**Hotel reception and guide robot**

**Why**
- A rental firm wants an armless indoor robot that greets guests, answers by voice and touch screen, and leads them to a room or desk.
- Units go from hotel to hotel by van. Luggage, children and night staff treat them roughly.

**Meeting guests**
- Screen centre 1.0 to 1.3 m above the floor.
- The screen faces a guest 40° to either side, and tips 15° up and 8° down, while the base stands still. A 5 N touch doesn't move it.
- Leads at 0.8 m/s or more.

**Getting about**
- At most 560 mm across, also while turning round.
- At most 45 kg, for two people to lift.
- Takes 5° ramps and 10 mm sills.
- Runs 9 hours on a charge at 24 V and 50 W on average, and recharges within 6 hours.
- Fits the firm's docks: two level contacts, 37.5 and 62.5 mm above the floor, 29 V, 4.5 A, with an infrared beacon.

**Hard use and safety**
- A 50 N push on the head must not topple it. A hand leaning on the head with 150 N must not damage it.
- It senses a bump from any side, and survives a wall at 0.3 m/s.
- It stops before a downward step.
- Emergency stop within staff's reach. It stays put on a ramp when stopped, switched off or flat, yet staff can free it and push it away.
- No finger traps at moving parts (ISO 13854: 25 mm).
- Scuffed covers and the battery are changed on site with hand tools.

**Volume, cost and supply**
- 120 a year.
- Unit cost up to 5,500 euros, with up to 20,000 euros of tooling in all.
- The maker is a small equipment builder with a general workshop and an assembly hall. The usual subcontractors are within reach for castings, mouldings, machined and sheet parts, formed and printed plastics, finishing and circuit boards.

**Design reasoning**

**1. What the loads ask**

I plan for 44 kg. A 5° ramp pulls with 44 × 9.81 × sin 5° = 38 N, and 0.5 m/s² adds 22 N. On 140 mm wheels that is 60 × 0.07 / 2 = 2.1 N m each. The hard case is the 50 N push, about 1,265 mm up: 63 N m on a narrow base.

**2. Staying upright within 560 mm**

- Three wheels lose. In a 560 mm body their contacts lie at most about 240 mm out, so a tipping line is 120 mm from the centre. Even at 45 kg, 45 × 9.81 × 0.12 / 1.265 = 42 N upsets it.
- Four casters with fixed driven wheels between them lose too. With the front casters on a 10 mm sill, the axle rises 5 mm and the drive wheels leave the floor.
- So four 50 mm casters stand on a 280 mm square, and two sprung driven wheels on a 340 mm track turn the round base on the spot.
- Four polyamide skids, 228 mm out and 12 mm above the floor, catch it between casters. Heeled onto one, it needs about 432 N × 0.20 / 1.27 = 68 N to go over. I estimate 55 N in the worst direction.
- The bottom plate is 12 mm steel, because weight is useful here: 8 mm would save 3.3 kg, but leave only 55 × 40.7 / 44 = 51 N. The 3.5 kg battery sits in an opening in it.

**3. Driven wheels that keep their grip**

Only 46 mm lies between battery and wheel arm, too little for an inline gearmotor. Hub motors need hardly any of it, and give 3 N m rated and 8 N m peak. At 136 rpm they reach 1.0 m/s.

Each axle is clamped in a milled 6061 arm that trails from a pivot 78 mm ahead, so driving forward presses the wheel down. The spring stands 120 mm from the pivot: about 39 N × 120 / 78 = 60 N at the tyre, and with the 3 kg wheel and its arm about 90 N. Travel is ±7°, or 9.5 mm at the axle.

**4. A skirt that feels every bump**

A moving band alone would fail: the cone above starts only 1 mm further in, so a wall would soon press on fixed panels. Band and cone therefore float together on a 3 mm steel ring and four rubber mounts. Seven switches should trip after about 2 mm. Eight polyurethane buffers meet the band after 3 mm, and the ring stops on their steel posts after 6 mm.

At 0.3 m/s the robot carries ½ × 44 × 0.3² = 2.0 J. Two buffers, at an estimated 440 N/mm each, take that in 2 mm.

**5. Seeing walls and steps**

The lidar looks out through a 16 mm slit between skirt and column, low enough to see legs and luggage. A depth camera in the chest looks 28° down, and sees the floor from an estimated 0.41 m ahead of the band. Six cliff sensors look straight down at the base's edge, for slow starts and turns. The robot goes fast only over floor that the camera has seen.

**6. A frame inside, covers outside**

A load-bearing shell would have to be dismantled to change a scuffed cover. Instead two 20 × 40 aluminium profiles carry the neck, and the shells are screwed to them. Side panels clip into the profiles' slots and come off with a finger.

**7. Eight large covers from two tools**

Injection tools for covers of this size would break the tooling budget at 120 a year. Vacuum-formed 3 mm ABS needs much cheaper tools, and fewer if they are shared. Front shell, rear shell and side panels are one round column; the four cone panels are one cone. Each group is formed on one tool, then trimmed on a router. The smaller, intricate covers are printed in PA12, with no tool at all.

**8. Turning the head with cables through its middle**

Supply, servo, network and speaker leads must reach the head. A motor on the pan axis would block them, so the neck post is hollow, with an 18 mm bore, and a stepper drives it from beside through a 16:80 belt. That gives 0.26 × 5 = 1.3 N m before losses, rated 0.9. A 5 N touch at the screen's edge asks 5 × 0.066 = 0.33 N m. Two 25 mm bore bearings carry the post. The push bends it with 50 × 0.339 = 17 N m, which is 15 MPa in the 25/18 mm journal.

**9. Nodding, and giving way**

A 4 N m servo, rated 2, tilts the head through an Oldham disc. A touch at the screen's top asks 5 × 0.176 = 0.9 N m, and the head's weight about 0.5 at the deepest nod. A 50 N push makes nearly 10 N m. A servo to hold that would be far larger, so this one is driven back until a steel finger meets a stop 2° beyond the travel.

Chin to neck and shoulder stays 25 mm right to that stop. Behind, a drum about the tilt axis fills the head's slot to 1.5 mm.

**10. Power and stopping**

The 24 V, 24 Ah pack has 35 cells of 21 × 70 mm, seven in series and five abreast. They take up 154 × 110 mm, and leave room in the 220 × 120 mm case for the protection board. The dock's 29 V fills them to an estimated 95 %, which gives 0.95 × 25.2 × 24 = 575 Wh. The stop button, 835 mm up at the back, sets a spring-applied 4 N m brake in each wheel and cuts the drives through two relays. The ramp asks 38 × 0.07 / 2 = 1.3 N m of each. A button below the stop button frees the brakes while held. With a flat pack it would need a charger, so a reserve battery of nine lithium cells stands on the foot plate. They can't be recharged, and a relay on the power board joins them only when pack and charger give nothing. Motor leads hang in a bow at the sprung arms, and the main loom rises between the profiles.

**Making**
- Steel plates, ring and brackets: laser cut, bent where needed, powder coated or zinc plated. Narrow holes are drilled, and threads tapped.
- Arms, clamps, neck post, tilt trunnion and bearing seats: 6061, milled or turned, partly anodised.
- Large covers: formed, trimmed, drilled and painted ABS.
- Head, neck covers, chest panel, clips and lugs: printed PA12.
- Bumper band: ABS strip, cut on a router and rolled hot.
- Power and control boards: made to order.
- Bought: motors, casters, bearings, belt, batteries, computers, sensors, display, switches and fasteners.

**Assembly**
1. Hatch, battery (unplugged), computer and router on the bottom plate.
2. Wheel modules, springs, casters and skids.
3. Posts, boards, lidar, mounts and switches; plug all leads into the boards, then fit the deck.
4. Band and ring, light, straps and cone panels.
5. Column frame with the reserve battery, then the pan drive on its top plate.
6. Tilt joint and head.
7. Shells and side panels; plug in the pack.

**Check against the brief**
- Width: met; 513 mm swept, over the corners of the dock contacts.
- Mass: about 44 kg with leads, only 1 kg under the limit; to be weighed. Lifting and van: open, since the skirt floats on rubber; handholds and lashing points on the frame must be added.
- Screen height: met, 1,127 to 1,148 mm over the tilt travel.
- Facing guests: met, ±45°, 20° up, 10° down. The 5 N touch is met.
- Speed: met, 1.0 m/s.
- Ramp: met on torque, and on dry floors on grip, as 30 / (90 + 23) asks a friction of 0.27; wet stone is to be tested. Sill: the skids pass with 2 mm; the casters' climb is to be tested.
- Running time: met, 575 / 50 = 11.5 h with a new pack, and 0.8 × 575 / 50 = 9.2 h after it has lost a fifth of its capacity; that last 2 % rests on the estimated fill, which is to be measured. A 20 Ah pack with 480 Wh would fall short after losing 6 %. Charging: with the robot switched off it takes 24 / 4.5 = 5.3 h, and longer because the current falls off toward the end; whether it keeps within 6 hours is to be tested.
- Dock: contact heights met; docking to be tested.
- 50 N push: to be tested, with only 5 N in hand by estimate. The far casters already lift at 25 to 28 N. If it goes over, skids and skirt must move outward; the width leaves 23 mm a side, the mass 1 kg.
- 150 N lean: the neck holds, since 150 × 0.11 = 17 N m makes about 15 MPa, as in the push, and 6061-T6 yields at 240. The tilt stop isn't yet shown to hold: finger, printed jaws and screws must be worked out for 150 × 0.08 = 12 N m, and the whole joint tested.
- Bump and step: to be tested. The bumper can't stop the robot from full speed; that is left to the sensors. Between the rear switch's leaf and the contact block lie 243 − 231 = 12 mm, twice the ring's 6 mm travel, so the leaf has room to bend in a hard bump from behind.
- Emergency stop: met, 835 mm up. Holding: met on dry floors, with 4 N m against 1.3; nose down, the tyres need a friction of 19 / (90 − 15) = 0.25. Release: met, with a flat pack too. The reserve battery's 1.4 Ah would feed the brakes' 0.7 A for 1.4 / 0.7 = 2 h; I count on one, since the cells yield less at that current. They are replaced once used.
- Finger gaps: 25 mm at chin, neck and shoulder, but missed inside the head: a finger that reaches up past the neck can get to the tilt stop, which shuts there. A soft gaiter from chin to neck must close that way in. Its folds and fixing have to be worked out for the whole pan and tilt travel; its drag on the servo, and how far a finger can push it in toward the stop, are to be measured. The model doesn't have it yet, and this holds up its release.
- Service: hand tools suffice, but the robot must lie on its back for a battery change. Two people are to lay it in a padded cradle that keeps its weight off the stop button; this cradle must still be designed.
- Cost: not costed; quotes for parts and forming tools must settle both limits before release. Shared forming tools, printed small covers and bought drives serve it.

design.py (build123d, millimetres) builds the pieces and their assembly, and ends with product, the parts list, where each made piece names the folder of its shop programs. Its other words: bodies: what moves as one, the first standing still; joins: how the copies of a body hold; joints: a tree, each at 0 in the pose drawn; stops: copies that meet at the end of a range; couples: gears, screws, belts and cables; rolls: how it runs on the floor; springs: their two ends; cables: drawn only; order: each copy with the way it comes from, and how far; show: about six seconds of the product at work; along: threaded on before the wire is fixed; yearly: how many are made in a year; spec: the ratings, loads, sizes and flows of such a product; drives: what moves each axis. Part 1 of 4:

FILE: design.py
"""Hotel reception and guide robot: two sprung hub wheels, four casters, a lidar slit, a round column and a screen head that pans and tilts."""

import math
from functools import cache

from build123d import *


# ---------------------------------------------------------------- sizes
# The front is -y. Bearings round the body are in degrees from the front toward +x.
PITCH = {2.5: 0.45, 3: 0.5, 4: 0.7, 5: 0.8, 6: 1}
CLEAR = {2.5: 2.9, 3: 3.4, 4: 4.5, 5: 5.5, 6: 6.6}
SUNK = 2.24  # head of an ISO 10642 screw, in diameters
CLINCH_HOLE, STANDOFF_HOLE = {4: 5.4, 5: 6.4, 6: 8.7}, 4.2  # for clinch nuts and M3 clinch standoffs
LEAD_IN = 0.5
PRESS, SLIP = 0.02, 0.02  # a pressed seat is that much under its pin or bearing, a sliding one that much over
SQUEEZE = 0.6  # a rubber sleeve is that much over its hole
BOND = 0.2  # glue line
SEAM = 1  # gap between two shells

# Skin
WALL = 3
BASE_R = 252.5
BAND_LOW, BAND_TOP = 26, 74
SLIT_LOW, SLIT_TOP = 198, 214
CONE_TOP_R, CONE_EDGE_R, CONE_FLANGE_R = 170, 6, 145
CONE_SLOPE = (BASE_R - CONE_TOP_R) / (SLIT_LOW - BAND_TOP)
CONE_LOW = BAND_TOP + 1.5
CONE_SEAM_Y, CONE_SEAM_ANGLE = 50, 63  # the seams spread from a point ahead of the axis
COLUMN_R, FLARE_Z, FLARE_R = 99, 415, 367
SHOULDER_Z, CAP_Z, CAP_R, CAP_SKIRT, CAP_WELL = 938, 976, 79, 8, (90, 4)  # the well round the neck: across, deep
BAND_INNER, LINING_R = BASE_R - WALL, COLUMN_R - WALL - BOND
TRIM = 50  # the column's seams are square to the skin at this bearing, and their corners (across, height, radius) are seen from it
SIDE_SEAM = [(-3, 200, 0), (-14, 300, 900), (15, 775, 40), (220, 779, 0), (220, 200, 0)]
CHEST_SEAM = [(-220, 793, 0), (-33, 793, 45), (27, 930, 45), (110, 945, 0), (110, 970, 0), (-220, 970, 0)]
PORT_Z, PORT_D, SONAR_D, SONAR_Y, PORT_BACK = 339, 44, 32, -100, -86
BUTTON_Z, BUTTON_D, BUTTON_THREAD, BUTTON_SEAT, BUTTON_BACK = 838, 40, 30, -96, -92
RECESS_MOUTH, RECESS_Z, RECESS_SLOPE, WINDOW = (94, 39, 11), 887, 40, (86, 20, 8)  # width, height, corner
CAMERA_Y, CAMERA_Z, CAMERA_PITCH, WINDOW_Y, WINDOW_T = -80, 897, 28, -2.5, 2  # the camera looks down over the sloping lip, and sees the floor from 0.41 m before the band
EYE_ANGLES, EYE_Z, EYE_D = (-49, 0, 49), 57, 12
LAP, COVER = 10, 2.5  # bonded overlap; wall of the printed covers
DIFFUSER_LOW, DIFFUSER_H, LIGHTS = 17, 26, 72  # two thirds of the diffuser are its lap inside the band
LINER_T, LINER_RS = 1, (138, 166)  # the slit's black floor
SLIT_V = [(22, -66), (175, 52)]  # the wall behind the lidar leaves it 260 degrees of view

# Back of the skin
STOP_Z, STOP_HOLE, RELEASE_Z, RELEASE_HOLE = 835, 22.3, 785, 16.2
BAND_JOINT, HOOP_GAP, DIFFUSER_NOTCH = 168, 0.2, (9, 29)  # the notch: degrees to each side of the back, and its floor
CONTACT_W, CONTACT_H, CONTACT_T, CONTACT_Y, CONTACT_BACK = 60, 10, 3, 251.5, 243
CONTACT_ZS, CONTACT_SCREW_X, CONTACT_SCREW_L, CONTACT_SLOT = (37.5, 62.5), 20, 20, (CONTACT_W + 2, CONTACT_H + 1, 2)
POCKET_W, POCKET_Y, POCKET_R, POCKET_FLOOR = 100, 208, 240, 93
SWITCH_X, JACK_X, SWITCH_Z = -28, 28, 112
NOTCH_D, NOTCH_BEARING, ANTENNA_Z, ANTENNA_BEARING = 24, 55, 600, 20

# Bumper: band and cone are one stiff skirt on a steel ring, which floats on four rubber mounts
STROKE, FLOAT_GAP = 7, 1  # the skirt's free way sideways, and upward
MOUNT_PLACES, MOUNT_D, MOUNT_H = [(190, 0), (212, 90), (190, 180), (212, 270)], 20, 40  # radius, bearing
RING_T, RING_RS, RING_EAR, RING_SCREW_R = 3, (233, BAND_INNER - BOND), 26, 238
LUG_ANGLES, LUG_W, LUG_H, LUG_BOSS = [s * a for s in (1, -1) for a in (24, 63, 117, BAND_JOINT)], 24, 22, (9, 10)
STRAP_ANGLE, STRAP_T, STRAP_WS, STRAP_RS, STRAP_KNEE, STRAP_SLOPE = 50, 2, (62, 36), (CONE_FLANGE_R + 1, 246.5), 163, 60  # widths and radii at head and foot
STRAP_FOOT_ANGLE, STRAP_SCREW_ANGLE, CONE_SCREW_R = 2.5, 8.5, 153
# A bump works a switch after 2 mm, meets the buffers after 3, and ends with the steel ring on the buffers' posts after 6 (6.8 between two posts). The lamp stays 3 clear of the chassis.
BUMPER_R, BUMPER_ANGLES, BUMPER_HOLES, BUMPER_T = 214, (-108, -72, -8, 8, 72, 108, 180), [(-11.1, -5.15), (11.1, 5.15)], 10.3  # V3 microswitch with short roller lever
ROLLER_D, ROLLER_TRIP, ROLLER_LEAD = 4.8, 20.7, 1  # it trips with the roller's tip 20.7 from the far hole, and rests 1 short of that
STRIKER_R = BUMPER_R - BUMPER_HOLES[1][1] + ROLLER_TRIP + ROLLER_LEAD
STRIKER_T, STRIKER_W, STRIKER_BEND, STRIKER_LOW, STRIKER_TOE, STRIKER_HOLES = 0.5, 16, 2, 34, 245, [(-4, -240), (4, -240)]  # 2.5 N/mm at the roller
SHOCK_ANGLES, SHOCK_D, SHOCK_L, SHOCK_STUD, SHOCK_Z, SHOCK_GAP = [s * a for s in (1, -1) for a in (17, 81, 99, 160)], 20, 20, 10, 60, 3  # about 440 N/mm each: two take 4 J, a bump at 0.4 m/s
SHOCK_POST, SHOCK_HOLES = (30, 20, 46), [(-8, 0), (8, 0)]
SHOCK_R = BAND_INNER - SHOCK_GAP - SHOCK_L - SHOCK_POST[1] / 2

# Chassis
PLATE_Z, PLATE_T, PLATE_R = 20, 12, 236  # so thick for its weight
FLOOR = PLATE_Z + PLATE_T
WHEEL_D, WHEEL_W, TRACK, RIM_D = 140, 45, 340, 116
AXLE_Z, AXLE_D, AXLE_FLATS, AXLE_PLAY = WHEEL_D / 2, 16, 14, 0.2
WELL_W, WELL_L, BRAKE_D, BRAKE_L = 54, 140, 50, 8
# Each drive wheel trails on an arm: driving forward presses it down harder, and braking hands its load to the casters.
ARM_X, PIVOT_Y, PIVOT_Z, PIVOT_D, PIVOT_PLAY, PIVOT_HOLE, SWING = 122, -78, 61, 10, 0.05, 6.2, 7  # the swing is 9.5 mm up and down at the axle
CLEVIS_T, CLEVIS_YS, CLEVIS_LOW, CLEVIS_HOLES, CLEVIS_PLAY = 3, (PIVOT_Y - 12, PIVOT_Y + 42), 12, (16, 34), 0.2
ROD_Y, ROD_D, ROD_SHANK, ROD_PILOT, ROD_HEAD, ROD_WAY = 42, 10, 18, (21, 4), 28, 16
CARRIER_W, CARRIER_YS, CARRIER_R, CARRIER_Z, TAIL_T = 32, (PIVOT_Y - 12, ROD_Y + 16), 3, 51, 10
SADDLE_L, CLAMP_T, CLAMP_HOLES = 52, 10, (18, 34)
SADDLE_Z = AXLE_Z + AXLE_FLATS / 2 - 1
BUSH_D, BUSH_L, BUSH_FLANGE, BUFFER_T = 12, 15, 1, 3
SPRING_D, SPRING_WIRE, SPRING_COILS, SPRING_FREE, SPRING_L, SPRING_SEAT = 26, 2.2, 9, 100, 80, 2  # 2 N/mm, 39 N as fitted, 4.6 N/mm at the tyre: each tyre bears 91 N, the casters 250 N
# The casters stand on a square, as far out as their sweep and the skirt's stroke allow.
CASTER_R, CASTER_ANGLES, CASTER_H, CASTER_D, CASTER_TRAIL, CASTER_HOLES, CASTER_WELL = 198, (45, 135, 225, 315), 68, 50, 15, 35, 86
CASTER_T = 2.5
# A push of 47 N at the top of the head heels it 7 degrees, onto a skid between two casters: the lamp stays off the floor, and it takes 55 to 70 N to upset it from there.
SKID_R, SKID_ANGLES, SKID_D, SKID_H = 228, (0, 90, 180, 270), 16, 8  # they pass a 10 mm sill and the foot of a 5 degree ramp
BRIDGE_T, BRIDGE_W, BRIDGE_INSIDE, BRIDGE_SPAN, BRIDGE_HOLES = 3, 50, 88, 136, (118, 26)
BATTERY, BATTERY_PLUG, BATTERY_PLUG_Z = (120, 220, 86), 16, 46
BAY, BAY_NOTCH, HATCH, HATCH_HOLES = (BATTERY[0] + 2, BATTERY[1] + 2), (35, 60), (160, 236, 3), (142, 170)  # the pack is changed from below
HOLDER_T, HOLDER_W, HOLDER_Y, HOLDER_SPAN, HOLDER_HOLE_X, PAD_T, PAD_SQUEEZE = 2, 25, 55, 168, 74, 6, 2
PAD_Z = PLATE_Z + BATTERY[2] - PAD_SQUEEZE
HOLDER_H = PAD_Z + PAD_T - FLOOR
END_T, END_W, END_FOOT, END_CORNER, END_FOOT_HOLES, BOX_HOLES, BOX_Z = 2, 148, 24, 12, (40, 15), (132, 54), 47
POST_XY, POST_D, POST_STUD, STUD_RELIEF = (176, 176), 16, 10, 4.5
SHELF_Z, SHELF_T, SHELF_W, SHELF_YS = 124, 2, 208, (-130, 165)
SHELF_TOP = SHELF_Z + SHELF_T
SHELF_WAYS, LOOM_XY, WAY_D = [(-80, 46), (80, 46)], (18, 0), 32
DRIVER_Y, DRIVER_HOLES = 115, (140, 70)
LIDAR_Y, LIDAR_Z, LIDAR_D, LIDAR_HOLES, LIDAR_WELL = -98, 159, 48, 40, 56
STAND_T, STAND_W, STAND_INSIDE, STAND_SPAN, STAND_HOLES = 2, 56, 64, 108, (90, 34)
DECK_T, DECK_R, BOARD_WAY = 4, CONE_FLANGE_R - STROKE, 9
DECK_TOP = SLIT_LOW - WALL
DECK_Z = DECK_TOP - DECK_T
SPRING_Z, RING_Z = CARRIER_Z + TAIL_T - SPRING_SEAT, FLOOR + MOUNT_H
RING_TOP, ROD_L = RING_Z + RING_T, DECK_Z - FLOOR
ROD_STEP_Z = SPRING_Z + round((ROD_Y + ROD_SHANK / 2 - PIVOT_Y) * math.tan(math.radians(SWING)), 1) + BUFFER_T
CLIFF_R, CLIFF_ANGLES = 226, (-169, -65, -25, 25, 65, 169)  # on both sides of each front caster, and behind the rear ones

# Boards and their keyed plugs (x, y, turn, kind). Unlike circuits have unlike plugs: alike are only the four 12 V outlets, the two RS485 ports and the two ends of the link.
BOARD, BOARD_CORNER, BOARD_HOLES, BOARD_X, BOARD_Y, STANDOFF_H = (98, 90, 1.6), 3, (88, 80), 52, -17, 8
BOARD_WING, WING_HOLES = (57, 35), [(-44, 75), (3, 75)]  # the power board reaches back beside the cable way
BOARD_Z = SHELF_Z + STANDOFF_H
HEAVY_PLUGS = {"Power": ("XT30 male", 10.2, 5.2, 16, 2.7, 5), "Driver": ("XT30 female", 10.2, 5.2, 16, 1.8, 5), "Switch": ("XT60 male", 15.6, 8.1, 24, 4.5, 7.2)}  # length, width, height, leg, pitch
PLUG_SERIES = {"JST VH": (3.96, 0, 8.5, 16, 10), "Micro-Fit": (3, 3.6, 4.4, 17, 5), "JST XH": (2.5, 2.4, 5.75, 10, 3), "JST PH": (2, 1.9, 4.5, 8, 2), "JST ZH": (1.5, 1.5, 3.5, 7.5, 1)}  # pitch, added length, width, height, amps
SMALL_PLUGS = {kind: (series, ways) for series, kinds in {
    "JST VH": {"Dock": 2}, "Micro-Fit": {"Servo": 2, "Safety": 4}, "JST XH": {"Jack": 2, "Stop": 3, "Outlet": 4, "Sensor": 5, "Eye": 6, "Stepper": 7, "Link": 12},
    "JST PH": {"Brake": 2, "Signal": 3, "Light": 4, "Bumper": 5, "Sonar": 6}, "JST ZH": {"Reserve": 2, "Home": 3, "Button": 4}}.items() for kind, ways in kinds.items()}
PLUG_SIZES = {**{kind: row[1:4] for kind, row in HEAVY_PLUGS.items()},
              **{kind: (PLUG_SERIES[series][0] * ways + PLUG_SERIES[series][1], *PLUG_SERIES[series][2:4]) for kind, (series, ways) in SMALL_PLUGS.items()}}
THICK_LEGS = {**{kind: row[4:] for kind, row in HEAVY_PLUGS.items()}, "Dock": (1.7, PLUG_SERIES["JST VH"][0])}  # hole and pitch
POWER_PLUGS = {"battery": (30, 38, 0, "Power"), "switch": (2, 38, 0, "Switch"), "driver": (-9, 66, 0, "Driver"), "dock": (43, 29, 270, "Dock"), "jack": (43, 5, 90, "Jack"),
               "stop": (-43, 8, 90, "Safety"), "reserve": (-37.5, 13.5, 90, "Reserve"), "link": (-43, -19, 90, "Link"), "brakes": (-33, 75, 0, "Brake"), "servo": (-29, -39, 0, "Servo"),
               **{name: (14.5 * k, -39, 0, "Outlet") for k, name in enumerate(("head", "lidar", "computer", "router"), -1)}}
CONTROL_PLUGS = {"link": (43, -19, 90, "Link"), "cliff": (-26, -39, 0, "Sensor"), "eyes": (-4, -39, 0, "Eye"), "computer": (20, -39, 0, "Signal"), "bumper": (-43, -22, 90, "Bumper"),
                 "light": (-43, 10, 90, "Light"), "driver": (-27, 38, 0, "Signal"), "stepper": (-9, 38, 0, "Stepper"), "home": (9, 38, 0, "Home"), "button": (27, 38, 0, "Button"),
                 "sonar": (43, 7, 90, "Sonar"), "stop": (43, 22, 90, "Stop")}

# Column frame
SLIT_POSTS, SLIT_POST_D = [(-88, 4), (88, 4), (0, 120)], 16
FOOT_T, FOOT_R, DRIVER_WAY = 5, 152, 12  # the shells' flare stands on the rim, which sets their height
FOOT_TOP = SLIT_TOP + FOOT_T
SPEAKER_XY, SPEAKER_W, SPEAKER_HOLES, SPEAKER_MOUTH, GASKET_T = (60, -90), 52, 41, 44, 1
RESERVE, RESERVE_XY = (54, 54, 38), (-32, 80)  # the battery that frees the brakes when the pack is flat
MAST_X, MAST_CELL, MAST_CORE = 50, 20, 4.2  # 20 series profile, 20 x 40, slot 6
MAST_SLOT = [(3.1, -1), (3.1, 1.8), (5.5, 1.8), (5.5, 3.4), (2.8, 6.1)]  # half width, depth
MAST_VOID = [(8.2, 2.7), (6.2, 2.7), (2.8, 6.1)]
MAST_FACE = MAST_X + MAST_CELL / 2
ANGLE_LEG, ANGLE_T, ANGLE_HOLE = 28, 5, 17
RIB_ZS, RIB_H, RIB_LEG, CLIP_H, CLIP_T, CLIP_BARB, SADDLE_ZS = (445, 730), 20, 5, 16, 4, 0.8, (330, 480, 630, 780)
CLIP_ZS = (RIB_ZS[0] + (RIB_H + CLIP_H) / 2, RIB_ZS[1] - (RIB_H + CLIP_H) / 2 - 1)  # the lower clip stands on the lower ribs
TOP_Z, TOP_T, TOP_R, TOP_FRONT = 914, 6, 92, -50
TOP_TOP = TOP_Z + TOP_T
CAP_SCREWS, CAP_FLOOR = [(-50, 38), (50, 38)], 5
CAMERA_BACK, CAMERA_HOLES, CAMERA_SCREW_X, CAMERA_PLATE = 25, (112, 18), 22.5, (126, 32, 2)

# Neck
NECK_Y, NECK_D = 15, 56
# Pan drive
PAN_RANGE, PAN_OVER = 45, 3
PAN_BEARING, TILT_BEARING = (25, 37, 7), (20, 32, 7)  # 6805 and 6804
HOUSING_D, HOUSING_LOW, HOUSING_BORE, FLANGE_D, FLANGE_T, FLANGE_PCD, FLANGE_FLAT = 46, 880, 34, 72, 6, 60, 28
HOUSING_TOP = TOP_TOP + FLANGE_T
SPACER_D, SPACER_BORE, SPACER_L, END_FLOAT = 28, PAN_BEARING[0] + 0.2, HOUSING_TOP - HOUSING_LOW - 2 * PAN_BEARING[2], 0.2
POST_LOW, POST_BORE, POST_BODY, POST_SEAT, POST_FLAT, POST_SPIGOT, POST_RELIEF, NUT_PITCH = 870, 18, 40, 28, 12.8, 30, 22.6, 1.5
BELT_PITCH, BELT_W, BELT_T, BELT_Z, BELT_CENTRES, NECK_TEETH, MOTOR_TEETH = 2, 6, 0.76, 933, 52, 80, 16  # GT2, 208 long
FLAG_Z, FLAG_T, FLAG_R, FLAG_ARC, FLAG_SEAT, STOP_R, STOP_D, STOP_L = 948, 3, 48, 90, 36, 44, 12, 35
STOP_ANGLE = PAN_RANGE + PAN_OVER + FLAG_ARC / 2 + math.degrees(math.asin(STOP_D / 2 / STOP_R))
SLEEVE_LOW, SLEEVE_TOP, SLEEVE_SCREW_Z = FLAG_Z + FLAG_T, 1032, 960
STEPPER_Y, STEPPER_L, STEPPER_HOLES, STEPPER_PILOT, WASHER_T = NECK_Y + BELT_CENTRES, 46, 31, 22, 0.5  # NEMA 17 x 34, with its encoder
STEPPER_SLIDE = (-4, 1)  # slid forward, it lets the belt over its pulley's flange, which takes a loop of 205
# Tilt drive
TILT_Z, TILT_AHEAD, TILT_DEPTH, TILT_DROP = 1065, 24, 48, 78  # the axis: its height, and how far it lies ahead of the neck's, behind the glass and under the face's centre
TILT_Y = NECK_Y - TILT_AHEAD
FINGER_ROOM = 25  # stays between the chin and both neck and cap, right to the hard stop (ISO 13854)
HOOD_R, HOOD_GAP, HOOD_ARC, HOOD_SCREW_Z = TILT_AHEAD + NECK_D / 2, 1.5, 36, 1041  # a drum about the axis, flush with the neck's back, fills the head's slot
BARREL_YS, BARREL_L, BARREL_FLAT, SET_SCREW_Z, DRIVE_PIN_R = (-13, 47), 40, 14, 6, 6
CHEEK_X, CHEEK_T, CHEEK_R, CHEEK_LIP, CHEEK_SCREW = 21, 9, 20, 28, 12
TRUNNION_END, SPIGOT_FLAT = CHEEK_X + CHEEK_T + 0.5, 14
FINGER_T, FINGER_W, FINGER_L, FINGER_HOLES, FINGER_TAP, TILT_OVER = 6, 20, 52, (29, 25), 10, 2  # the hard stop lies TILT_OVER beyond each end of the travel
JAW_W, JAW_H, JAW_T, JAW_HOLES, JAW_RISE = 40, (15, 20), (10, 7), (31, 30), 16
COUPLING_D, COUPLING_T, COUPLING_PLAY, COUPLING_ROOT, PIN_D = 40, 5, 0.25, 9, 3
HUB_T, HUB_SEAT, DOG_W, DOG_H, DOG_R = 4, (6, 1.8), 8, 4.5, 12  # the seat of a screw's head; the dogs reach from DOG_R to the rim
SERVO, SERVO_REACH, SERVO_HOLES, DISC_T, DISC_X = (34, 46, 28.5), 35, (24, 12), 4, TRUNNION_END + 2 * HUB_T + COUPLING_T + 2 * COUPLING_PLAY
SERVO_X = DISC_X + DISC_T + 0.5 + SERVO[0] / 2

# Head: x across, y back from the glass, z up the face
HEAD_TILT, TILT_UP, TILT_DOWN = 15, 20, 10
HEAD_W, HEAD_H, HEAD_R, FRAME_D, RIM, GLASS_T = 178, 266, 36, 18, 4, 2
SCREEN_W, SCREEN_H, SCREEN_Z = 132, 210, -7
LENS_Z, LENSES = 116, [(-48, 7), (2, 8), (30, 10), (48, 6)]  # x, diameter
HEAD_BACK = [(FRAME_D, HEAD_W, -133, 133, HEAD_R), (34, 177, -133, 131, 36), (52, 174, -131, 117, 36), (70, 169, -127, 74, 36), (89, 158, -120, 10, 34), (102, 116, -108, -41, 26)]  # y, width, bottom, top, corner
HEAD_D, DOME_T, NECK_SLOT_W, NECK_SLOT_TOP = HEAD_BACK[-1][0], 2, NECK_D + 4, 13 - TILT_DROP
# Inside the head
LCD, LCD_Z = (143, 229, 3), -6
HEAD_PLATE_Y, HEAD_PLATE_T, HEAD_PLATE_GAP, CHIN_Y = 10, 3, 5, 6.5
HEAD_PLATE_BACK = HEAD_PLATE_Y + HEAD_PLATE_T
FRAME_SCREWS, BACK_SCREWS, BOSS_D, BOSS_FLOOR = (156, 100), (156, 208), 9, 3
SBC, SBC_Z, SBC_HOLES = (120, 84, 1.6), 58, (112, 76)
FACE_SCREW_X, MIC_Z, MIC_SCREW_X, MIC_XS = 57, 123, 20, (-39, -13, 13, 39)
HEAD_WINDOWS = [(0, SBC_Z, 84, 50), (-52, -65, 26, 70), (0, -8, 100, 26), (0, -128, 56, 48), (0, 106, 40, 8)]  # x, z, width, height

UP, DOWN, FRONT, REAR, RIGHT, LEFT = (0, 0, 1), (0, 0, -1), (0, -1, 0), (0, 1, 0), (1, 0, 0), (-1, 0, 0)
ON_TOP, BENEATH = (Align.CENTER, Align.CENTER, Align.MIN), (Align.CENTER, Align.CENTER, Align.MAX)


# ---------------------------------------------------------------- helpers
def polar(r, bearing):
    return r * math.sin(math.radians(bearing)), -r * math.cos(math.radians(bearing))


def grid(width, length, x=0, y=0):
    """The four corners of a rectangle about x, y."""
    return [(x + i * width / 2, y + j * length / 2) for i in (-1, 1) for j in (-1, 1)]


def turned(points, angle, x=0, y=0):
    """Points moved by x, y and then turned about the origin."""
    return [tuple(Vector(u + x, v + y).rotate(Axis.Z, angle))[:2] for u, v in points]


def facing(way, x=0, y=0, z=0):
    """A place whose z points that way."""
    return Location(Plane((x, y, z), x_dir=REAR if way[0] else RIGHT, z_dir=way))


def holes(d, points):
    """Round holes in the open sketch."""
    with Locations(*points):
        Circle(d / 2, mode=Mode.SUBTRACT)


def bore(d, depth):
    """A flat-bottomed hole under each open location."""
    Cylinder(d / 2, depth, align=BENEATH, mode=Mode.SUBTRACT)


def tap(d, depth):
    """A blind thread, drilled three pitches deeper."""
    bore(d, depth)
    bore(d - PITCH[d], depth + 3 * PITCH[d])


def sink(d, across):
    """A 90 degree countersink on a hole of d."""
    Cone(d / 2, across / 2, (across - d) / 2, align=BENEATH, mode=Mode.SUBTRACT)


def slab(xs, ys, zs, mode=Mode.ADD):
    """A box between two values of x, of y and of z."""
    with Locations((sum(xs) / 2, sum(ys) / 2, sum(zs) / 2)):
        Box(*(abs(b - a) for a, b in (xs, ys, zs)), mode=mode)


def stack(*steps, mode=Mode.ADD):
    """Cylinders on z, each as diameter, from, to."""
    for d, low, top in steps:
        with Locations((0, 0, low)):
            Cylinder(d / 2, top - low, align=ON_TOP, mode=mode)


def rounded(corners, plane=Plane.XY, grow=0):
    """A sketch through corners (u, v, radius)."""
    with BuildSketch(plane) as sketch:
        Polygon(*[c[:2] for c in corners], align=None)
        for u, v, radius in corners:
            if radius:
                fillet(sketch.vertices().sort_by_distance((u, v, 0))[0], radius)
        if grow:
            offset(amount=grow, kind=Kind.INTERSECTION)
    return sketch.sketch


def section(points):
    """A half section (radius, height) to revolve about z."""
    return rounded([(*p, 0)[:3] for p in points], Plane.XZ)


def hat(inside, height, span, t):
    """The section of a top hat bent from sheet t, with an inner radius of t."""
    half = [(inside / 2, height, t), (inside / 2, 0, 2 * t), (span / 2, 0, 0), (span / 2, t, 0), (inside / 2 + t, t, t), (inside / 2 + t, height + t, 2 * t)]
    return rounded(half + [(-u, v, r) for u, v, r in reversed(half)], Plane.XZ)


def pad(y, width, height, radius, z=0):
    """A rounded rectangle that faces the front, at y."""
    with BuildSketch(Plane.XZ.offset(-y)) as sketch:
        with Locations((0, z)):
            RectangleRounded(width, height, radius)
    return sketch.sketch


# ---------------------------------------------------------------- hole patterns
BRIDGE_FEET = [p for a in CASTER_ANGLES for p in turned(grid(*BRIDGE_HOLES), a, y=-CASTER_R)]
POSTS, HOLDER_FEET, ROD_FEET = grid(*POST_XY), grid(2 * HOLDER_HOLE_X, 2 * HOLDER_Y), [(s * ARM_X, ROD_Y) for s in (1, -1)]
CLEVIS_FOOT = grid(*CLEVIS_HOLES, y=sum(CLEVIS_YS) / 2)
CLEVIS_FEET = [(s * ARM_X + x, y) for s in (1, -1) for x, y in CLEVIS_FOOT]
END_FEET, HATCH_SCREWS = grid(2 * END_FOOT_HOLES[0], BAY[1] + 2 * END_FOOT_HOLES[1]), grid(*HATCH_HOLES)
MOUNTS, LUG_SCREWS = [polar(*place) for place in MOUNT_PLACES], [polar(RING_SCREW_R, a) for a in LUG_ANGLES]
STRAP_ANGLES = (STRAP_ANGLE, 180 - STRAP_ANGLE, 180 + STRAP_ANGLE, -STRAP_ANGLE)
STRAP_FEET, STRAP_NUTS = ([polar(r, s * a) for s in (-1, 1)] for r, a in ((RING_SCREW_R + 1, STRAP_FOOT_ANGLE), (CONE_SCREW_R, STRAP_SCREW_ANGLE)))
RING_SCREWS, CONE_SCREWS = ([p for a in STRAP_ANGLES for p in turned(pair, a)] for pair in (STRAP_FEET, STRAP_NUTS))
BUMPER_SCREWS = [p for a in BUMPER_ANGLES for p in turned(BUMPER_HOLES, a, y=-BUMPER_R)]
STRIKER_SCREWS = [p for a in BUMPER_ANGLES for p in turned(STRIKER_HOLES, a)]
SHOCK_FEET = [p for a in SHOCK_ANGLES for p in turned(SHOCK_HOLES, a, y=-SHOCK_R)]
CLIFF_EYES, SKIDS = [polar(CLIFF_R, a) for a in CLIFF_ANGLES], [polar(SKID_R, a) for a in SKID_ANGLES]
STANDOFFS = grid(*BOARD_HOLES, BOARD_X, BOARD_Y) + turned(WING_HOLES, 0, BOARD_X, BOARD_Y) + grid(*BOARD_HOLES, -BOARD_X, BOARD_Y)
DRIVER_SCREWS, STAND_FEET = grid(*DRIVER_HOLES, y=DRIVER_Y), grid(*STAND_HOLES, y=LIDAR_Y)
FRONT_CONE_SCREWS = [polar(CONE_SCREW_R, s * (STRAP_ANGLE - STRAP_SCREW_ANGLE)) for s in (-1, 1)]
SIDE_CONE_SCREWS = [polar(CONE_SCREW_R, 90 + s * (90 - STRAP_ANGLE - STRAP_SCREW_ANGLE)) for s in (-1, 1)]
MAST_CORES, ANGLE_FEET = grid(2 * MAST_X, MAST_CELL), grid(2 * MAST_X, 2 * (MAST_CELL + ANGLE_HOLE))
SPEAKERS = [(s * SPEAKER_XY[0], SPEAKER_XY[1]) for s in (-1, 1)]
SPEAKER_SCREWS = [p for at in SPEAKERS for p in grid(SPEAKER_HOLES, SPEAKER_HOLES, *at)]
FLANGE_HOLES = [polar(FLANGE_PCD / 2, 45 + 90 * k) for k in range(4)]
FLANGE_SCREWS, STEPPER_SCREWS = turned(FLANGE_HOLES, 0, y=NECK_Y), grid(STEPPER_HOLES, STEPPER_HOLES, y=STEPPER_Y)
STOP_POSTS = turned([polar(STOP_R, s * STOP_ANGLE) for s in (-1, 1)], 0, y=NECK_Y)
HOME_XY = turned([polar(STOP_R, FLAG_ARC / 2)], 0, y=NECK_Y)[0]  # under the flag's edge: covered through one half of the travel, free through the other
JAW_SCREWS = grid(*JAW_HOLES, y=JAW_RISE - TILT_DROP)
CHEEK_SCREWS, SERVO_SCREWS = grid(2 * CHEEK_X + CHEEK_T, 2 * CHEEK_SCREW, y=-TILT_DROP), grid(*SERVO_HOLES, SERVO_X, -TILT_DROP)
HUB_PINS, HUB_SCREWS = [(s * DRIVE_PIN_R, 0) for s in (-1, 1)], [(0, s * DRIVE_PIN_R) for s in (-1, 1)]
SBC_SCREWS, HEAD_INSERTS = grid(*SBC_HOLES, y=SBC_Z), grid(*FRAME_SCREWS) + grid(*BACK_SCREWS)
FACE_SCREWS, MIC_SCREWS = [(s * FACE_SCREW_X, LENS_Z) for s in (-1, 1)], [(s * MIC_SCREW_X, MIC_Z) for s in (-1, 1)]


# ---------------------------------------------------------------- skin
def cone_r(z, inset=0):
    return BASE_R - (z - BAND_TOP) * CONE_SLOPE - inset * math.hypot(1, CONE_SLOPE)


def column_r(z, inset=0):
    return COLUMN_R + FLARE_R - math.sqrt((FLARE_R + inset) ** 2 - max(FLARE_Z - z, 0) ** 2)


@cache
def cone(inset=0, low=CONE_LOW):
    """The base cone as a solid, that far inside the skin."""
    top = SLIT_LOW - inset
    with BuildPart() as part:
        revolve(section([(0, low), (cone_r(low, inset), low), (cone_r(top, inset), top, max(CONE_EDGE_R - inset, 0)), (0, top)]), Axis.Z)
    return part.part


@cache
def column(inset=0, low=SLIT_TOP, top=SHOULDER_Z):
    """The column with its flare as a solid, that far inside the skin."""
    waist, foot = (COLUMN_R - inset, FLARE_Z), (column_r(low, inset), low)
    with BuildPart() as part:
        with BuildSketch(Plane.XZ):
            with BuildLine():
                Polyline(foot, (0, low), (0, top), (COLUMN_R - inset, top), waist)
                TangentArc(waist, foot, tangent=(0, -1))
            make_face()
        revolve(axis=Axis.Z)
    return part.part


TRIM_PLANE = Plane((0, 0, 0), x_dir=polar(1, TRIM + 90), z_dir=polar(1, TRIM))


@cache
def side_room(grow):
    """All that lies behind the front seam of the +x side panel."""
    with BuildPart() as part:
        extrude(rounded(SIDE_SEAM, TRIM_PLANE, grow), BASE_R, dir=TRIM_PLANE.z_dir)
    return part.part


@cache
def chest_room(grow):
    """All that lies within the chest panel's seam."""
    with BuildPart() as part:
        extrude(rounded(CHEST_SEAM, TRIM_PLANE, grow), 150, both=True)
        mirror(about=Plane.YZ, mode=Mode.INTERSECT)
    return part.part


def cone_seam(grow):
    """Two points on the +x seam of the front cone, moved that far toward the side cone."""
    apex = CONE_SEAM_Y - grow / math.sin(math.radians(CONE_SEAM_ANGLE))
    x, y = polar(400, CONE_SEAM_ANGLE)
    return (0, -apex), (x, y - apex)


def cone_panel(outline, screws):
    with BuildPart() as part:
        add(cone())
        add(cone(WALL), mode=Mode.SUBTRACT)
        with BuildSketch():
            Polygon(*outline, align=None)
            Circle(CONE_FLANGE_R, mode=Mode.SUBTRACT)
            holes(CLEAR[4], screws)
        extrude(amount=SLIT_TOP, dir=UP, mode=Mode.INTERSECT)
    return part.part


def pocket_plan(grow):
    """The service pocket's window from above, on a cone that faces the front."""
    with BuildSketch() as sketch:
        Circle(POCKET_R + grow)
        with Locations((0, grow - POCKET_Y)):
            Rectangle(POCKET_W + 2 * grow, BASE_R, align=(Align.CENTER, Align.MAX), mode=Mode.INTERSECT)
        fillet(sketch.vertices(), 6 + grow)
    return sketch.sketch


@cache
def make_front_cone():
    apex, (x, y) = cone_seam(-SEAM / 2)
    return cone_panel([apex, (-x, y), (-x, -300), (x, -300), (x, y)], FRONT_CONE_SCREWS)


def make_rear_cone():
    with BuildPart() as part:
        add(make_front_cone())
        extrude(pocket_plan(0), SLIT_TOP, mode=Mode.SUBTRACT)  # window for switch and socket
    return part.part


@cache
def make_side_cone():
    apex, (x, y) = cone_seam(SEAM / 2)
    return cone_panel([apex, (x, y), (x, -y), (0, -apex[1])], SIDE_CONE_SCREWS)


STRAP_TURN = STRAP_T * math.tan(math.radians(STRAP_SLOPE / 2))  # from a bend's inner corner to its start
STRAP_WEB = (DECK_TOP - RING_TOP - STRAP_T) / math.sin(math.radians(STRAP_SLOPE))
STRAP_HEEL = STRAP_KNEE + STRAP_WEB * math.cos(math.radians(STRAP_SLOPE))


@cache
def make_cone_strap():
    # a bent strut behind each seam of the cone: it stands on the bumper ring, both panels are screwed to its head, and their rims bear on its toe
    t, (head, foot) = STRAP_T, STRAP_WS
    side = [(0, DECK_TOP, 0), (STRAP_KNEE, DECK_TOP, 2 * t), (STRAP_HEEL, RING_TOP + t, t), (BASE_R, RING_TOP + t, 0), (BASE_R, RING_TOP, 0),
            (STRAP_HEEL - STRAP_TURN, RING_TOP, 2 * t), (STRAP_KNEE - STRAP_TURN, DECK_TOP - t, t), (0, DECK_TOP - t, 0)]
    web = Plane((0, -STRAP_HEEL, RING_TOP + t), x_dir=RIGHT, z_dir=Vector(UP).rotate(Axis.X, STRAP_SLOPE))
    with BuildPart() as part:
        extrude(rounded([(-r, z, radius) for r, z, radius in side], Plane.YZ), head / 2, both=True)
        with BuildSketch(web):
            Polygon((head / 2, STRAP_WEB - 2 * STRAP_TURN), (foot / 2, STRAP_TURN), (foot / 2, -foot), (head, -foot), (head, STRAP_WEB - 2 * STRAP_TURN), align=None)
            mirror(about=Plane.YZ)
        extrude(amount=foot, both=True, mode=Mode.SUBTRACT)
        stack((2 * STRAP_RS[0], 0, SLIT_LOW), mode=Mode.SUBTRACT)
        stack((2 * STRAP_RS[1], 0, SLIT_LOW), mode=Mode.INTERSECT)
        with Locations(*[(x, y, RING_TOP + t) for x, y in STRAP_FEET]):
            bore(CLEAR[3], t)
        with Locations(*[(x, y, DECK_TOP) for x, y in STRAP_NUTS]):
            bore(CLINCH_HOLE[4], t)
    return part.part


def make_service_pocket():
    # carries the main switch, the dock's receiver and the charging socket
    inner = -POCKET_Y - COVER
    with BuildPart() as part:
        add(cone(WALL + BOND))
        add(cone(WALL + BOND + 2), mode=Mode.SUBTRACT)
        extrude(pocket_plan(LAP - 2), SLIT_TOP, mode=Mode.INTERSECT)
        with BuildPart():
            extrude(pocket_plan(-0.4), SLIT_TOP)
            add(cone(0, POCKET_FLOOR - 2 * COVER), mode=Mode.INTERSECT)
        slab((COVER + 2 - POCKET_W / 2, POCKET_W / 2 - COVER - 2), (inner, -BASE_R), (POCKET_FLOOR, SLIT_LOW), Mode.SUBTRACT)
        with Locations(facing(FRONT, -SWITCH_X, inner, SWITCH_Z)):
            Box(30, 22, 20, align=BENEATH, mode=Mode.SUBTRACT)
        with Locations(facing(FRONT, -JACK_X, inner, SWITCH_Z)):
            bore(8.2, 20)
        with Locations(facing(FRONT, 0, inner, SWITCH_Z)):
            bore(EYE_D, 20)
    return part.part


def make_slit_liner():
    """A matt black ring on the cone's flange, which keeps stray light from the lidar."""
    with BuildPart() as part:
        with BuildSketch():
            Circle(LINER_RS[1])
            holes(2 * LINER_RS[0], [(0, 0)])
            holes(CLEAR[4], CONE_SCREWS)
        extrude(amount=LINER_T)
    return part.part


def make_slit_filler():
    """Closes the slit behind the lidar, and hides the posts and the loom."""
    low, top = SLIT_LOW + LINER_T + FLOAT_GAP, SLIT_TOP - 0.5
    (x0, y0), (x1, y1) = SLIT_V
    plan = [(-x0, y0, 0), (x0, y0, 0), (x1, y1, 0), (x1, 200, 0), (-x1, 200, 0), (-x1, y1, 0)]
    with BuildPart() as part:
        for inset, mode in ((0, Mode.ADD), (COVER, Mode.SUBTRACT)):
            with BuildPart(mode=mode):
                revolve(section([(0, low), (cone_r(low, inset), low), (cone_r(top, inset), top), (0, top)]), Axis.Z)
                extrude(rounded(plan, grow=-inset), SLIT_TOP, mode=Mode.INTERSECT)
        for x, y in SLIT_POSTS:  # sleeves and their webs
            with Locations((x, y)):
                stack((SLIT_POST_D + 2 * COVER, DECK_TOP, SLIT_TOP))
            reach = y0 + (abs(x) + 1 - x0) * (y1 - y0) / (x1 - x0) + 1 if x else cone_r(top, 1)
            slab((x - 1, x + 1), (y, reach), (low, top))
        slab((-1, 1), (cone_r(top, 2), cone_r(low, 1)), (low, low + 1))
        with Locations(*[(x, y, SLIT_TOP) for x, y in SLIT_POSTS]):
            bore(SLIT_POST_D + 0.8, 30)
    return part.part


def hoop(outer, low, top):
    """A strip rolled to a ring, with its joint behind a lug."""
    with BuildPart() as part:
        profile = section([(outer - WALL, low), (outer, low), (outer, top), (outer - WALL, top)])
        revolve(profile.rotate(Axis.Z, BAND_JOINT - 90 + HOOP_GAP / 2), Axis.Z, 360 - HOOP_GAP)
    return part.part


def make_bumper_band():
    with BuildPart() as part:
        add(hoop(BASE_R, BAND_LOW, BAND_TOP))
        with Locations(*[Rot(Z=a) * facing(FRONT, y=-BASE_R, z=EYE_Z) for a in EYE_ANGLES]):
            bore(EYE_D, 2 * WALL)
        for z in CONTACT_ZS:  # slots for the charging contacts
            extrude(pad(BASE_R, *CONTACT_SLOT, z), 3 * WALL, mode=Mode.SUBTRACT)
    return part.part


def make_light_diffuser():
    angle, floor = DIFFUSER_NOTCH
    with BuildPart() as part:
        add(hoop(BAND_INNER - BOND, DIFFUSER_LOW, DIFFUSER_LOW + DIFFUSER_H))
        with BuildSketch(Plane.XY.offset(floor)):  # clear of the contact block
            Polygon((0, 0), polar(2 * BASE_R, 180 - angle), polar(2 * BASE_R, 180 + angle), align=None)
        extrude(amount=DIFFUSER_H, mode=Mode.SUBTRACT)
    return part.part


@cache
def make_band_lug():
    # bonded inside the band, and screwed under the bumper ring
    with BuildPart() as part:
        stack((2 * RING_RS[1], RING_Z - LUG_H, RING_Z))
        stack((2 * (RING_RS[1] - COVER), RING_Z - LUG_H, RING_Z), mode=Mode.SUBTRACT)
        slab((-LUG_W / 2, LUG_W / 2), (0, -BASE_R), (0, RING_Z), Mode.INTERSECT)
        slab((-LUG_BOSS[0] / 2, LUG_BOSS[0] / 2), (LUG_BOSS[0] / 2 - RING_SCREW_R, 1 - RING_RS[1]), (RING_Z - LUG_BOSS[1], RING_Z))
        with Locations((0, -RING_SCREW_R, RING_Z)):
            bore(2.3, LUG_BOSS[1])
    return part.part


def make_bumper_ring():
    # backs the band all round, carries the cone's straps, and stands on the rubber mounts with its ears
    with BuildPart() as part:
        with BuildSketch():
            Circle(RING_RS[1])
            Circle(RING_RS[0], mode=Mode.SUBTRACT)
            for r, bearing in MOUNT_PLACES:
                with Locations(Rot(Z=bearing - 90) * Pos(r)):
                    Circle(RING_EAR / 2)
                    Rectangle(RING_SCREW_R - r, RING_EAR, align=(Align.MIN, Align.CENTER))
            holes(CLEAR[6], MOUNTS)
            holes(CLEAR[3], LUG_SCREWS)
            holes(3, RING_SCREWS + STRIKER_SCREWS)
        extrude(amount=RING_T)
    return part.part


@cache
def make_switch_striker():
    # a leaf that hangs from the bumper ring: it works a switch, and then bends through the rest of the stroke, with 12 N at most
    t, r = STRIKER_T, STRIKER_R
    side = [(r, STRIKER_LOW, 0), (r, RING_Z, STRIKER_BEND + t), (STRIKER_TOE, RING_Z, 0), (STRIKER_TOE, RING_Z - t, 0), (r + t, RING_Z - t, STRIKER_BEND), (r + t, STRIKER_LOW, 0)]
    with BuildPart() as part:
        extrude(rounded([(-y, z, radius) for y, z, radius in side], Plane.YZ), STRIKER_W / 2, both=True)
        with Locations(*[(x, y, RING_Z) for x, y in STRIKER_HOLES]):
            bore(CLEAR[3], t)
    return part.part


@cache
def make_buffer_post():
    # carries a buffer that meets the band above the lamp; its top is the bumper ring's hard stop
    with BuildPart() as part:
        Box(*SHOCK_POST, align=ON_TOP)
        with Locations(*[facing(DOWN, x, y) for x, y in SHOCK_HOLES]):
            tap(6, POST_TAP)
        with Locations(facing(FRONT, y=-SHOCK_POST[1] / 2, z=SHOCK_Z - FLOOR)):
            tap(6, SHOCK_STUD + 2)
    return part.part


def make_contact_block():
    # insulates and carries the two charging contacts
    with BuildPart() as part:
        stack((2 * (BAND_INNER - BOND), CONTACT_ZS[0] - 8, CONTACT_ZS[1] + 8))
        slab((-CONTACT_W / 2 - 6, CONTACT_W / 2 + 6), (CONTACT_BACK, BASE_R), (0, BAND_TOP), Mode.INTERSECT)
        for z in CONTACT_ZS:
            extrude(pad(CONTACT_Y, CONTACT_W, CONTACT_H, 2, z), CONTACT_Y - CONTACT_BACK)
        with Locations(*[facing(REAR, s * CONTACT_SCREW_X, CONTACT_Y, z) for s in (-1, 1) for z in CONTACT_ZS]):
            bore(CLEAR[3], 10)
    return part.part


@cache
def make_charging_contact():
    with BuildPart() as part:
        with BuildSketch():
            RectangleRounded(CONTACT_W, CONTACT_H, 2)
        extrude(amount=CONTACT_T)
        with Locations(*[(s * CONTACT_SCREW_X, 0, CONTACT_T) for s in (-1, 1)]):
            bore(CLEAR[3], CONTACT_T)
            sink(CLEAR[3], SUNK * 3)
    return part.part


@cache
def half_shell():
    """The front half of the column's wall, less the side panels."""
    with BuildPart() as part:
        add(column())
        add(column(WALL), mode=Mode.SUBTRACT)
        split(bisect_by=Plane.XZ.offset(SEAM / 2))
        add(side_room(SEAM / 2), mode=Mode.SUBTRACT)
        mirror(side_room(SEAM / 2), Plane.YZ, mode=Mode.SUBTRACT)
    return part.part


def make_front_shell():
    with BuildPart() as part:
        add(half_shell())
        add(chest_room(SEAM / 2), mode=Mode.SUBTRACT)
        with Locations(facing(FRONT, y=-CONE_TOP_R, z=PORT_Z)):
            bore(PORT_D, CONE_TOP_R)
    return part.part


def make_rear_shell():
    with BuildPart() as part:
        add(half_shell())
        with Locations(facing(FRONT, y=-COLUMN_R, z=STOP_Z)):
            bore(STOP_HOLE, COLUMN_R)  # for a 22 mm stop button
        with Locations(facing(FRONT, y=-COLUMN_R, z=RELEASE_Z)):
            bore(RELEASE_HOLE, COLUMN_R)  # for the 16 mm button that releases the brakes
        with Locations(*[Rot(Z=s * NOTCH_BEARING) * facing(FRONT, y=-COLUMN_R, z=CLIP_ZS[1]) for s in (-1, 1)]):
            bore(NOTCH_D, 3 * WALL)  # a finger pulls the side panel here, beside its upper clip
    return part.part


@cache
def make_side_panel():
    with BuildPart() as part:
        add(column())
        add(column(WALL), mode=Mode.SUBTRACT)
        add(side_room(-SEAM / 2), mode=Mode.INTERSECT)
        mirror(side_room(-SEAM / 2), Plane.XZ, mode=Mode.INTERSECT)
    return part.part


@cache
def make_shell_rib():
    # bonded in a shell; its legs are screwed to the masts under the side panels
    with BuildPart() as part:
        with BuildSketch():
            Circle(LINING_R)
            with Locations((0, -1)):
                Rectangle(2 * (MAST_FACE + RIB_LEG), LINING_R, align=(Align.CENTER, Align.MAX), mode=Mode.INTERSECT)
            with BuildSketch(mode=Mode.SUBTRACT):
                Circle(LINING_R - COVER)
                Rectangle(2 * MAST_FACE, 2 * LINING_R, mode=Mode.INTERSECT)
        extrude(amount=RIB_H / 2, both=True)
        with BuildSketch(Plane.XY.offset(-RIB_H / 2)):
            Circle(LINING_R - 1)
            with Locations((0, -62)):
                Rectangle(2 * MAST_FACE + 2, LINING_R, align=(Align.CENTER, Align.MAX), mode=Mode.INTERSECT)
        extrude(amount=2)
        chamfer([e for e in part.edges().group_by(Axis.Y)[-1].filter_by(Axis.Z) if abs(e.center().X) < MAST_FACE + 1], 1)
        with Locations(facing(RIGHT, COLUMN_R, -MAST_CELL / 2)):
            bore(CLEAR[5], 2 * COLUMN_R)
    return part.part

@cache
def make_panel_clip():
    # bonded in a side panel; its two arms spring into the mast's slots, and their shoulders stand on the mast's face
    arm, barb, catch, seat = MAST_CELL + 0.2, MAST_CELL - CLIP_BARB, MAST_X + MAST_SLOT[0][0], MAST_FACE + 0.3
    with BuildPart() as part:
        with BuildSketch():
            Circle(LINING_R)
            Circle(LINING_R - COVER, mode=Mode.SUBTRACT)
            with Locations((LINING_R, 0)):
                Rectangle(LINING_R, 70, mode=Mode.INTERSECT)
            Polygon((LINING_R - 3.5, arm), (LINING_R - 3.5, arm + CLIP_T), (catch - 6, arm + CLIP_T), (catch - 6, arm + 0.6), (catch - 2, barb), (catch - 0.9, barb), (catch + 0.1, arm),
                    (seat, arm), (seat, arm - 4), (seat + 3, arm - 4), (seat + 7, arm), align=None)
            mirror(about=Plane.XZ)
        extrude(amount=CLIP_H / 2, both=True)
    return part.part


def make_port_bezel():
    """The funnel round the sonar."""
    port = facing(FRONT, z=PORT_Z)
    with BuildPart() as part:
        add(column(WALL + BOND))
        add(column(WALL + BOND + 2), mode=Mode.SUBTRACT)
        with Locations(port):
            Cylinder(PORT_D / 2 + LAP, CONE_TOP_R, align=ON_TOP, mode=Mode.INTERSECT)
        with BuildPart():
            with Locations(port):
                stack((PORT_D - 0.6, -PORT_BACK, CONE_TOP_R))
            add(column(), mode=Mode.INTERSECT)
        with Locations(port):
            stack((SONAR_D, 0, -SONAR_Y), (PORT_D - 4, 5 - SONAR_Y, CONE_TOP_R), mode=Mode.SUBTRACT)
            with Locations((0, 0, -SONAR_Y)):
                Cone(SONAR_D / 2, PORT_D / 2 - 2, 5, align=ON_TOP, mode=Mode.SUBTRACT)
    return part.part


CAMERA = Pos(0, CAMERA_Y, CAMERA_Z) * Rot(X=CAMERA_PITCH)  # the middle of its face; it looks along -y


def recess(grow):
    """The camera's recess as a solid: its floor rises inward from the lip, and its back is square to the camera."""
    (width, height, radius), slope = RECESS_MOUTH, math.radians(RECESS_SLOPE)
    apex = RECESS_Z - height / 2 + (COLUMN_R - 1) * math.tan(slope) - grow / math.cos(slope)
    with BuildPart() as part:
        extrude(pad(0, width + 2 * grow, height + 2 * grow, radius + grow, RECESS_Z), COLUMN_R + 1)
        split(bisect_by=Plane(CAMERA * facing(FRONT, y=WINDOW_Y - COVER + grow)))
        revolve(section([(0, apex), (0, apex - 2 * COLUMN_R * math.tan(slope)), (2 * COLUMN_R, apex - 2 * COLUMN_R * math.tan(slope))]), Axis.Z, mode=Mode.SUBTRACT)
    return part.part


def window_outline(grow):
    width, height, radius = WINDOW
    return pad(WINDOW_Y, width + 2 * (COVER + grow), height + 2 * (COVER + grow), radius + COVER + grow)


def make_chest_panel():
    """The dark shield, with the camera's recess and the button's seat."""
    low, top = CHEST_SEAM[0][1] - 2 * LAP, SHOULDER_Z - SEAM / 2
    button = facing(FRONT, z=BUTTON_Z)
    with BuildPart() as part:
        stack((2 * COLUMN_R, low, top))
        stack((2 * (COLUMN_R - WALL), low, top), mode=Mode.SUBTRACT)
        add(chest_room(-SEAM / 2), mode=Mode.INTERSECT)
        with BuildPart():  # lap behind the front shell
            stack((2 * LINING_R, low, SHOULDER_Z - CAP_SKIRT - 2))
            add(chest_room(LAP), mode=Mode.INTERSECT)
            with BuildPart(mode=Mode.ADD):
                stack((2 * (COLUMN_R - 1), low, SHOULDER_Z - CAP_SKIRT - 2))
                add(chest_room(-SEAM / 2), mode=Mode.INTERSECT)
            stack((2 * (LINING_R - 2), low, top), mode=Mode.SUBTRACT)
            add(chest_room(-LAP), mode=Mode.SUBTRACT)
        split(bisect_by=Plane.XZ.offset(6))
        with BuildPart():  # walls of the recess, seat of the button, bosses for the camera
            add(recess(COVER))
            with Locations(button):
                stack((BUTTON_D + 6, -BUTTON_BACK, COLUMN_R))
            with Locations(*[CAMERA * facing(FRONT, x, CAMERA_BACK, z) for x, z in grid(*CAMERA_HOLES)]):
                stack((8, 0, COLUMN_R))
            with Locations((0, 0, low)):
                Cylinder(COLUMN_R - 1, top - low, align=ON_TOP, mode=Mode.INTERSECT)
        add(recess(0), mode=Mode.SUBTRACT)
        extrude(CAMERA * pad(0, *WINDOW), COVER - WINDOW_Y + 1, mode=Mode.SUBTRACT)
        extrude(CAMERA * window_outline(BOND), -2 * WINDOW_T, mode=Mode.SUBTRACT)  # room for the window's rim
        with Locations(button):
            stack((BUTTON_THREAD + 0.4, 0, COLUMN_R), (BUTTON_D + 0.6, -BUTTON_SEAT, COLUMN_R + 1), mode=Mode.SUBTRACT)
        with Locations(*[CAMERA * facing(REAR, x, CAMERA_BACK, z) for x, z in grid(*CAMERA_HOLES)]):
            bore(2.3, 10)
    return part.part


def make_camera_window():
    width, height, radius = WINDOW
    with BuildPart() as part:
        with BuildSketch():
            RectangleRounded(width + 2 * COVER, height + 2 * COVER, radius + COVER)
        extrude(amount=WINDOW_T)
    return part.part


def make_shoulder_cap():
    low, skirt = SHOULDER_Z + SEAM / 2, LINING_R - BOND
    with BuildPart() as part:
        revolve(section([(0, CAP_Z - COVER), (CAP_R - 1.6, CAP_Z - COVER, 2), (skirt - COVER, low + 6), (skirt - COVER, SHOULDER_Z - CAP_SKIRT), (skirt - 1, SHOULDER_Z - CAP_SKIRT),
                         (skirt, SHOULDER_Z - CAP_SKIRT + 1), (skirt, low), (COLUMN_R, low), (CAP_R, CAP_Z, 4), (0, CAP_Z)]), Axis.Z)
        with Locations((0, NECK_Y)):
            stack((NECK_D + 2 + 2 * COVER, CAP_Z - 10, CAP_Z - 1), (CAP_WELL[0] + 2 * COVER, CAP_Z - CAP_WELL[1] - COVER, CAP_Z - 1))
            stack((NECK_D + 2, SHOULDER_Z, CAP_Z), mode=Mode.SUBTRACT)
        with Locations((0, NECK_Y, CAP_Z)):
            Cone(CAP_WELL[0] / 2 - CAP_WELL[1], CAP_WELL[0] / 2, CAP_WELL[1], align=BENEATH, mode=Mode.SUBTRACT)
        with Locations(*CAP_SCREWS):
            stack((13, TOP_TOP, CAP_Z - 1))
            stack((CLEAR[4], TOP_TOP, CAP_Z), (8.5, TOP_TOP + CAP_FLOOR, CAP_Z), mode=Mode.SUBTRACT)
    return part.part


def make_neck_sleeve():
    r, inner, length = NECK_D / 2, POST_BODY / 2 + 0.3, SLEEVE_TOP - SLEEVE_LOW
    with BuildPart() as part:
        revolve(section([(inner + 1, 0), (r, 0), (r, length, 1), (inner, length), (inner, length - 2), (r - 2, length - 2), (r - 2, 15), (inner, 15), (inner, 1)]), Axis.Z)
        with Locations(facing(REAR, y=r, z=SLEEVE_SCREW_Z - SLEEVE_LOW)):  # under the cap
            bore(CLEAR[3], r)
            bore(6.5, 3)
    return part.part


def make_neck_hood():
    # carries the sleeve's back on up into a drum about the tilt axis, its own origin; the edge of the head's slot rides on it with the same small gap at every tilt
    low, width, slope = SLEEVE_TOP + 0.3 - TILT_Z, NECK_SLOT_W - 2 * HOOD_GAP, math.tan(math.radians(HOOD_ARC))
    with BuildPart() as part:
        Cylinder(HOOD_R, width, rotation=(0, 90, 0))
        with Locations((0, TILT_AHEAD)):
            stack((NECK_D - 0.4, low, 0))
        extrude(rounded([(TILT_AHEAD, low, 0), (2 * HOOD_R, low, 0), (2 * HOOD_R, 2 * HOOD_R * slope, 0), (TILT_AHEAD, TILT_AHEAD * slope, 0)], Plane.YZ), width, both=True, mode=Mode.INTERSECT)
        with BuildPart(mode=Mode.SUBTRACT):  # room for the trunnion
            Cylinder(HOOD_R - COVER, 2 * width, rotation=(0, 90, 0))
            split(bisect_by=Plane.XY.offset(-BARREL_FLAT - 0.3))
        with Locations((0, TILT_AHEAD)):
            bore(POST_BODY, HOOD_R)
        with Locations(facing(REAR, y=HOOD_R, z=HOOD_SCREW_Z - TILT_Z)):
            bore(CLEAR[3], NECK_D / 2)
            bore(6.5, 3)
    return part.part


def head_outline(y, inset):
    return pad(y, HEAD_W - 2 * inset, HEAD_H - 2 * inset, HEAD_R - inset)


def make_head_frame():
    floor = GLASS_T + COVER
    with BuildPart() as part:
        extrude(head_outline(0, 0), -FRAME_D)
        fillet(part.edges().group_by(Axis.Y)[0], 2.5)
        extrude(head_outline(0, RIM - 0.3), -GLASS_T, mode=Mode.SUBTRACT)
        extrude(head_outline(floor, COVER), -FRAME_D, mode=Mode.SUBTRACT)
        extrude(pad(0, LCD[0] + 2, LCD[1] + 2, 2, LCD_Z), -FRAME_D, mode=Mode.SUBTRACT)
        for x, d in LENSES:
            with Locations(facing(FRONT, x, 0, LENS_Z)):
                bore(d + 1, FRAME_D)
        with Locations(*[facing(REAR, x, 0, z) for x, z in HEAD_INSERTS]):  # bosses for M3 inserts
            stack((BOSS_D, floor, HEAD_PLATE_Y))
            stack((4, HEAD_PLATE_Y - 6, HEAD_PLATE_Y), mode=Mode.SUBTRACT)
        with Locations(*[(x, HEAD_PLATE_BACK + 1.5, HEAD_H / 2) for x in MIC_XS]):  # microphone holes
            bore(2, COVER + 1)
        with Locations((0, CHIN_Y + NECK_D / 2 + FINGER_ROOM, -HEAD_H / 2 + COVER)):  # room for a finger before the neck when it nods
            bore(NECK_D + 2 * FINGER_ROOM, COVER)
    return part.part


def head_dome(inset):
    """The head's back as a solid, that far inside the skin."""
    with BuildPart() as part:
        loft([pad(y - inset * (y - FRAME_D) / (HEAD_D - FRAME_D), w - 2 * inset, top - low - 2 * inset, r - inset, (low + top) / 2) for y, w, low, top, r in HEAD_BACK])
    return part.part


def make_head_back():
    bosses = [facing(REAR, x, 0, z) for x, z in grid(*BACK_SCREWS)]
    with BuildPart() as part:
        add(head_dome(0))
        add(head_dome(DOME_T), mode=Mode.SUBTRACT)
        with BuildPart():  # lip that enters the frame, on a ledge
            extrude(head_outline(FRAME_D - 2, COVER + 0.3), -2.5)
            extrude(head_outline(FRAME_D + 0.3, 1.5), -2)
            extrude(head_outline(0, COVER + 2), -2 * FRAME_D, mode=Mode.SUBTRACT)
        with BuildPart():  # screw bosses, and the cheeks of the neck's slot
            with Locations(*bosses):
                stack((BOSS_D + 1, FRAME_D + 1, HEAD_D))
            slab((-NECK_SLOT_W / 2 - 2, NECK_SLOT_W / 2 + 2), (FRAME_D + 1, HEAD_D), (-HEAD_H, -TILT_DROP - CHEEK_R - 5))
            slab((-NECK_SLOT_W / 2 - 2, NECK_SLOT_W / 2 + 2), (TILT_DEPTH + CHEEK_R + 5, HEAD_D), (-HEAD_H, NECK_SLOT_TOP - 2))
            add(head_dome(1), mode=Mode.INTERSECT)
        with Locations(*bosses):
            stack((BOSS_D + 1, HEAD_PLATE_BACK, FRAME_D + 1))
            stack((CLEAR[3], 0, HEAD_D), (6.5, HEAD_PLATE_BACK + BOSS_FLOOR, HEAD_D), mode=Mode.SUBTRACT)
        extrude(pad(0, NECK_SLOT_W, HEAD_H, HOOD_GAP, NECK_SLOT_TOP - HEAD_H / 2), -HEAD_D - 1, mode=Mode.SUBTRACT)
    return part.part
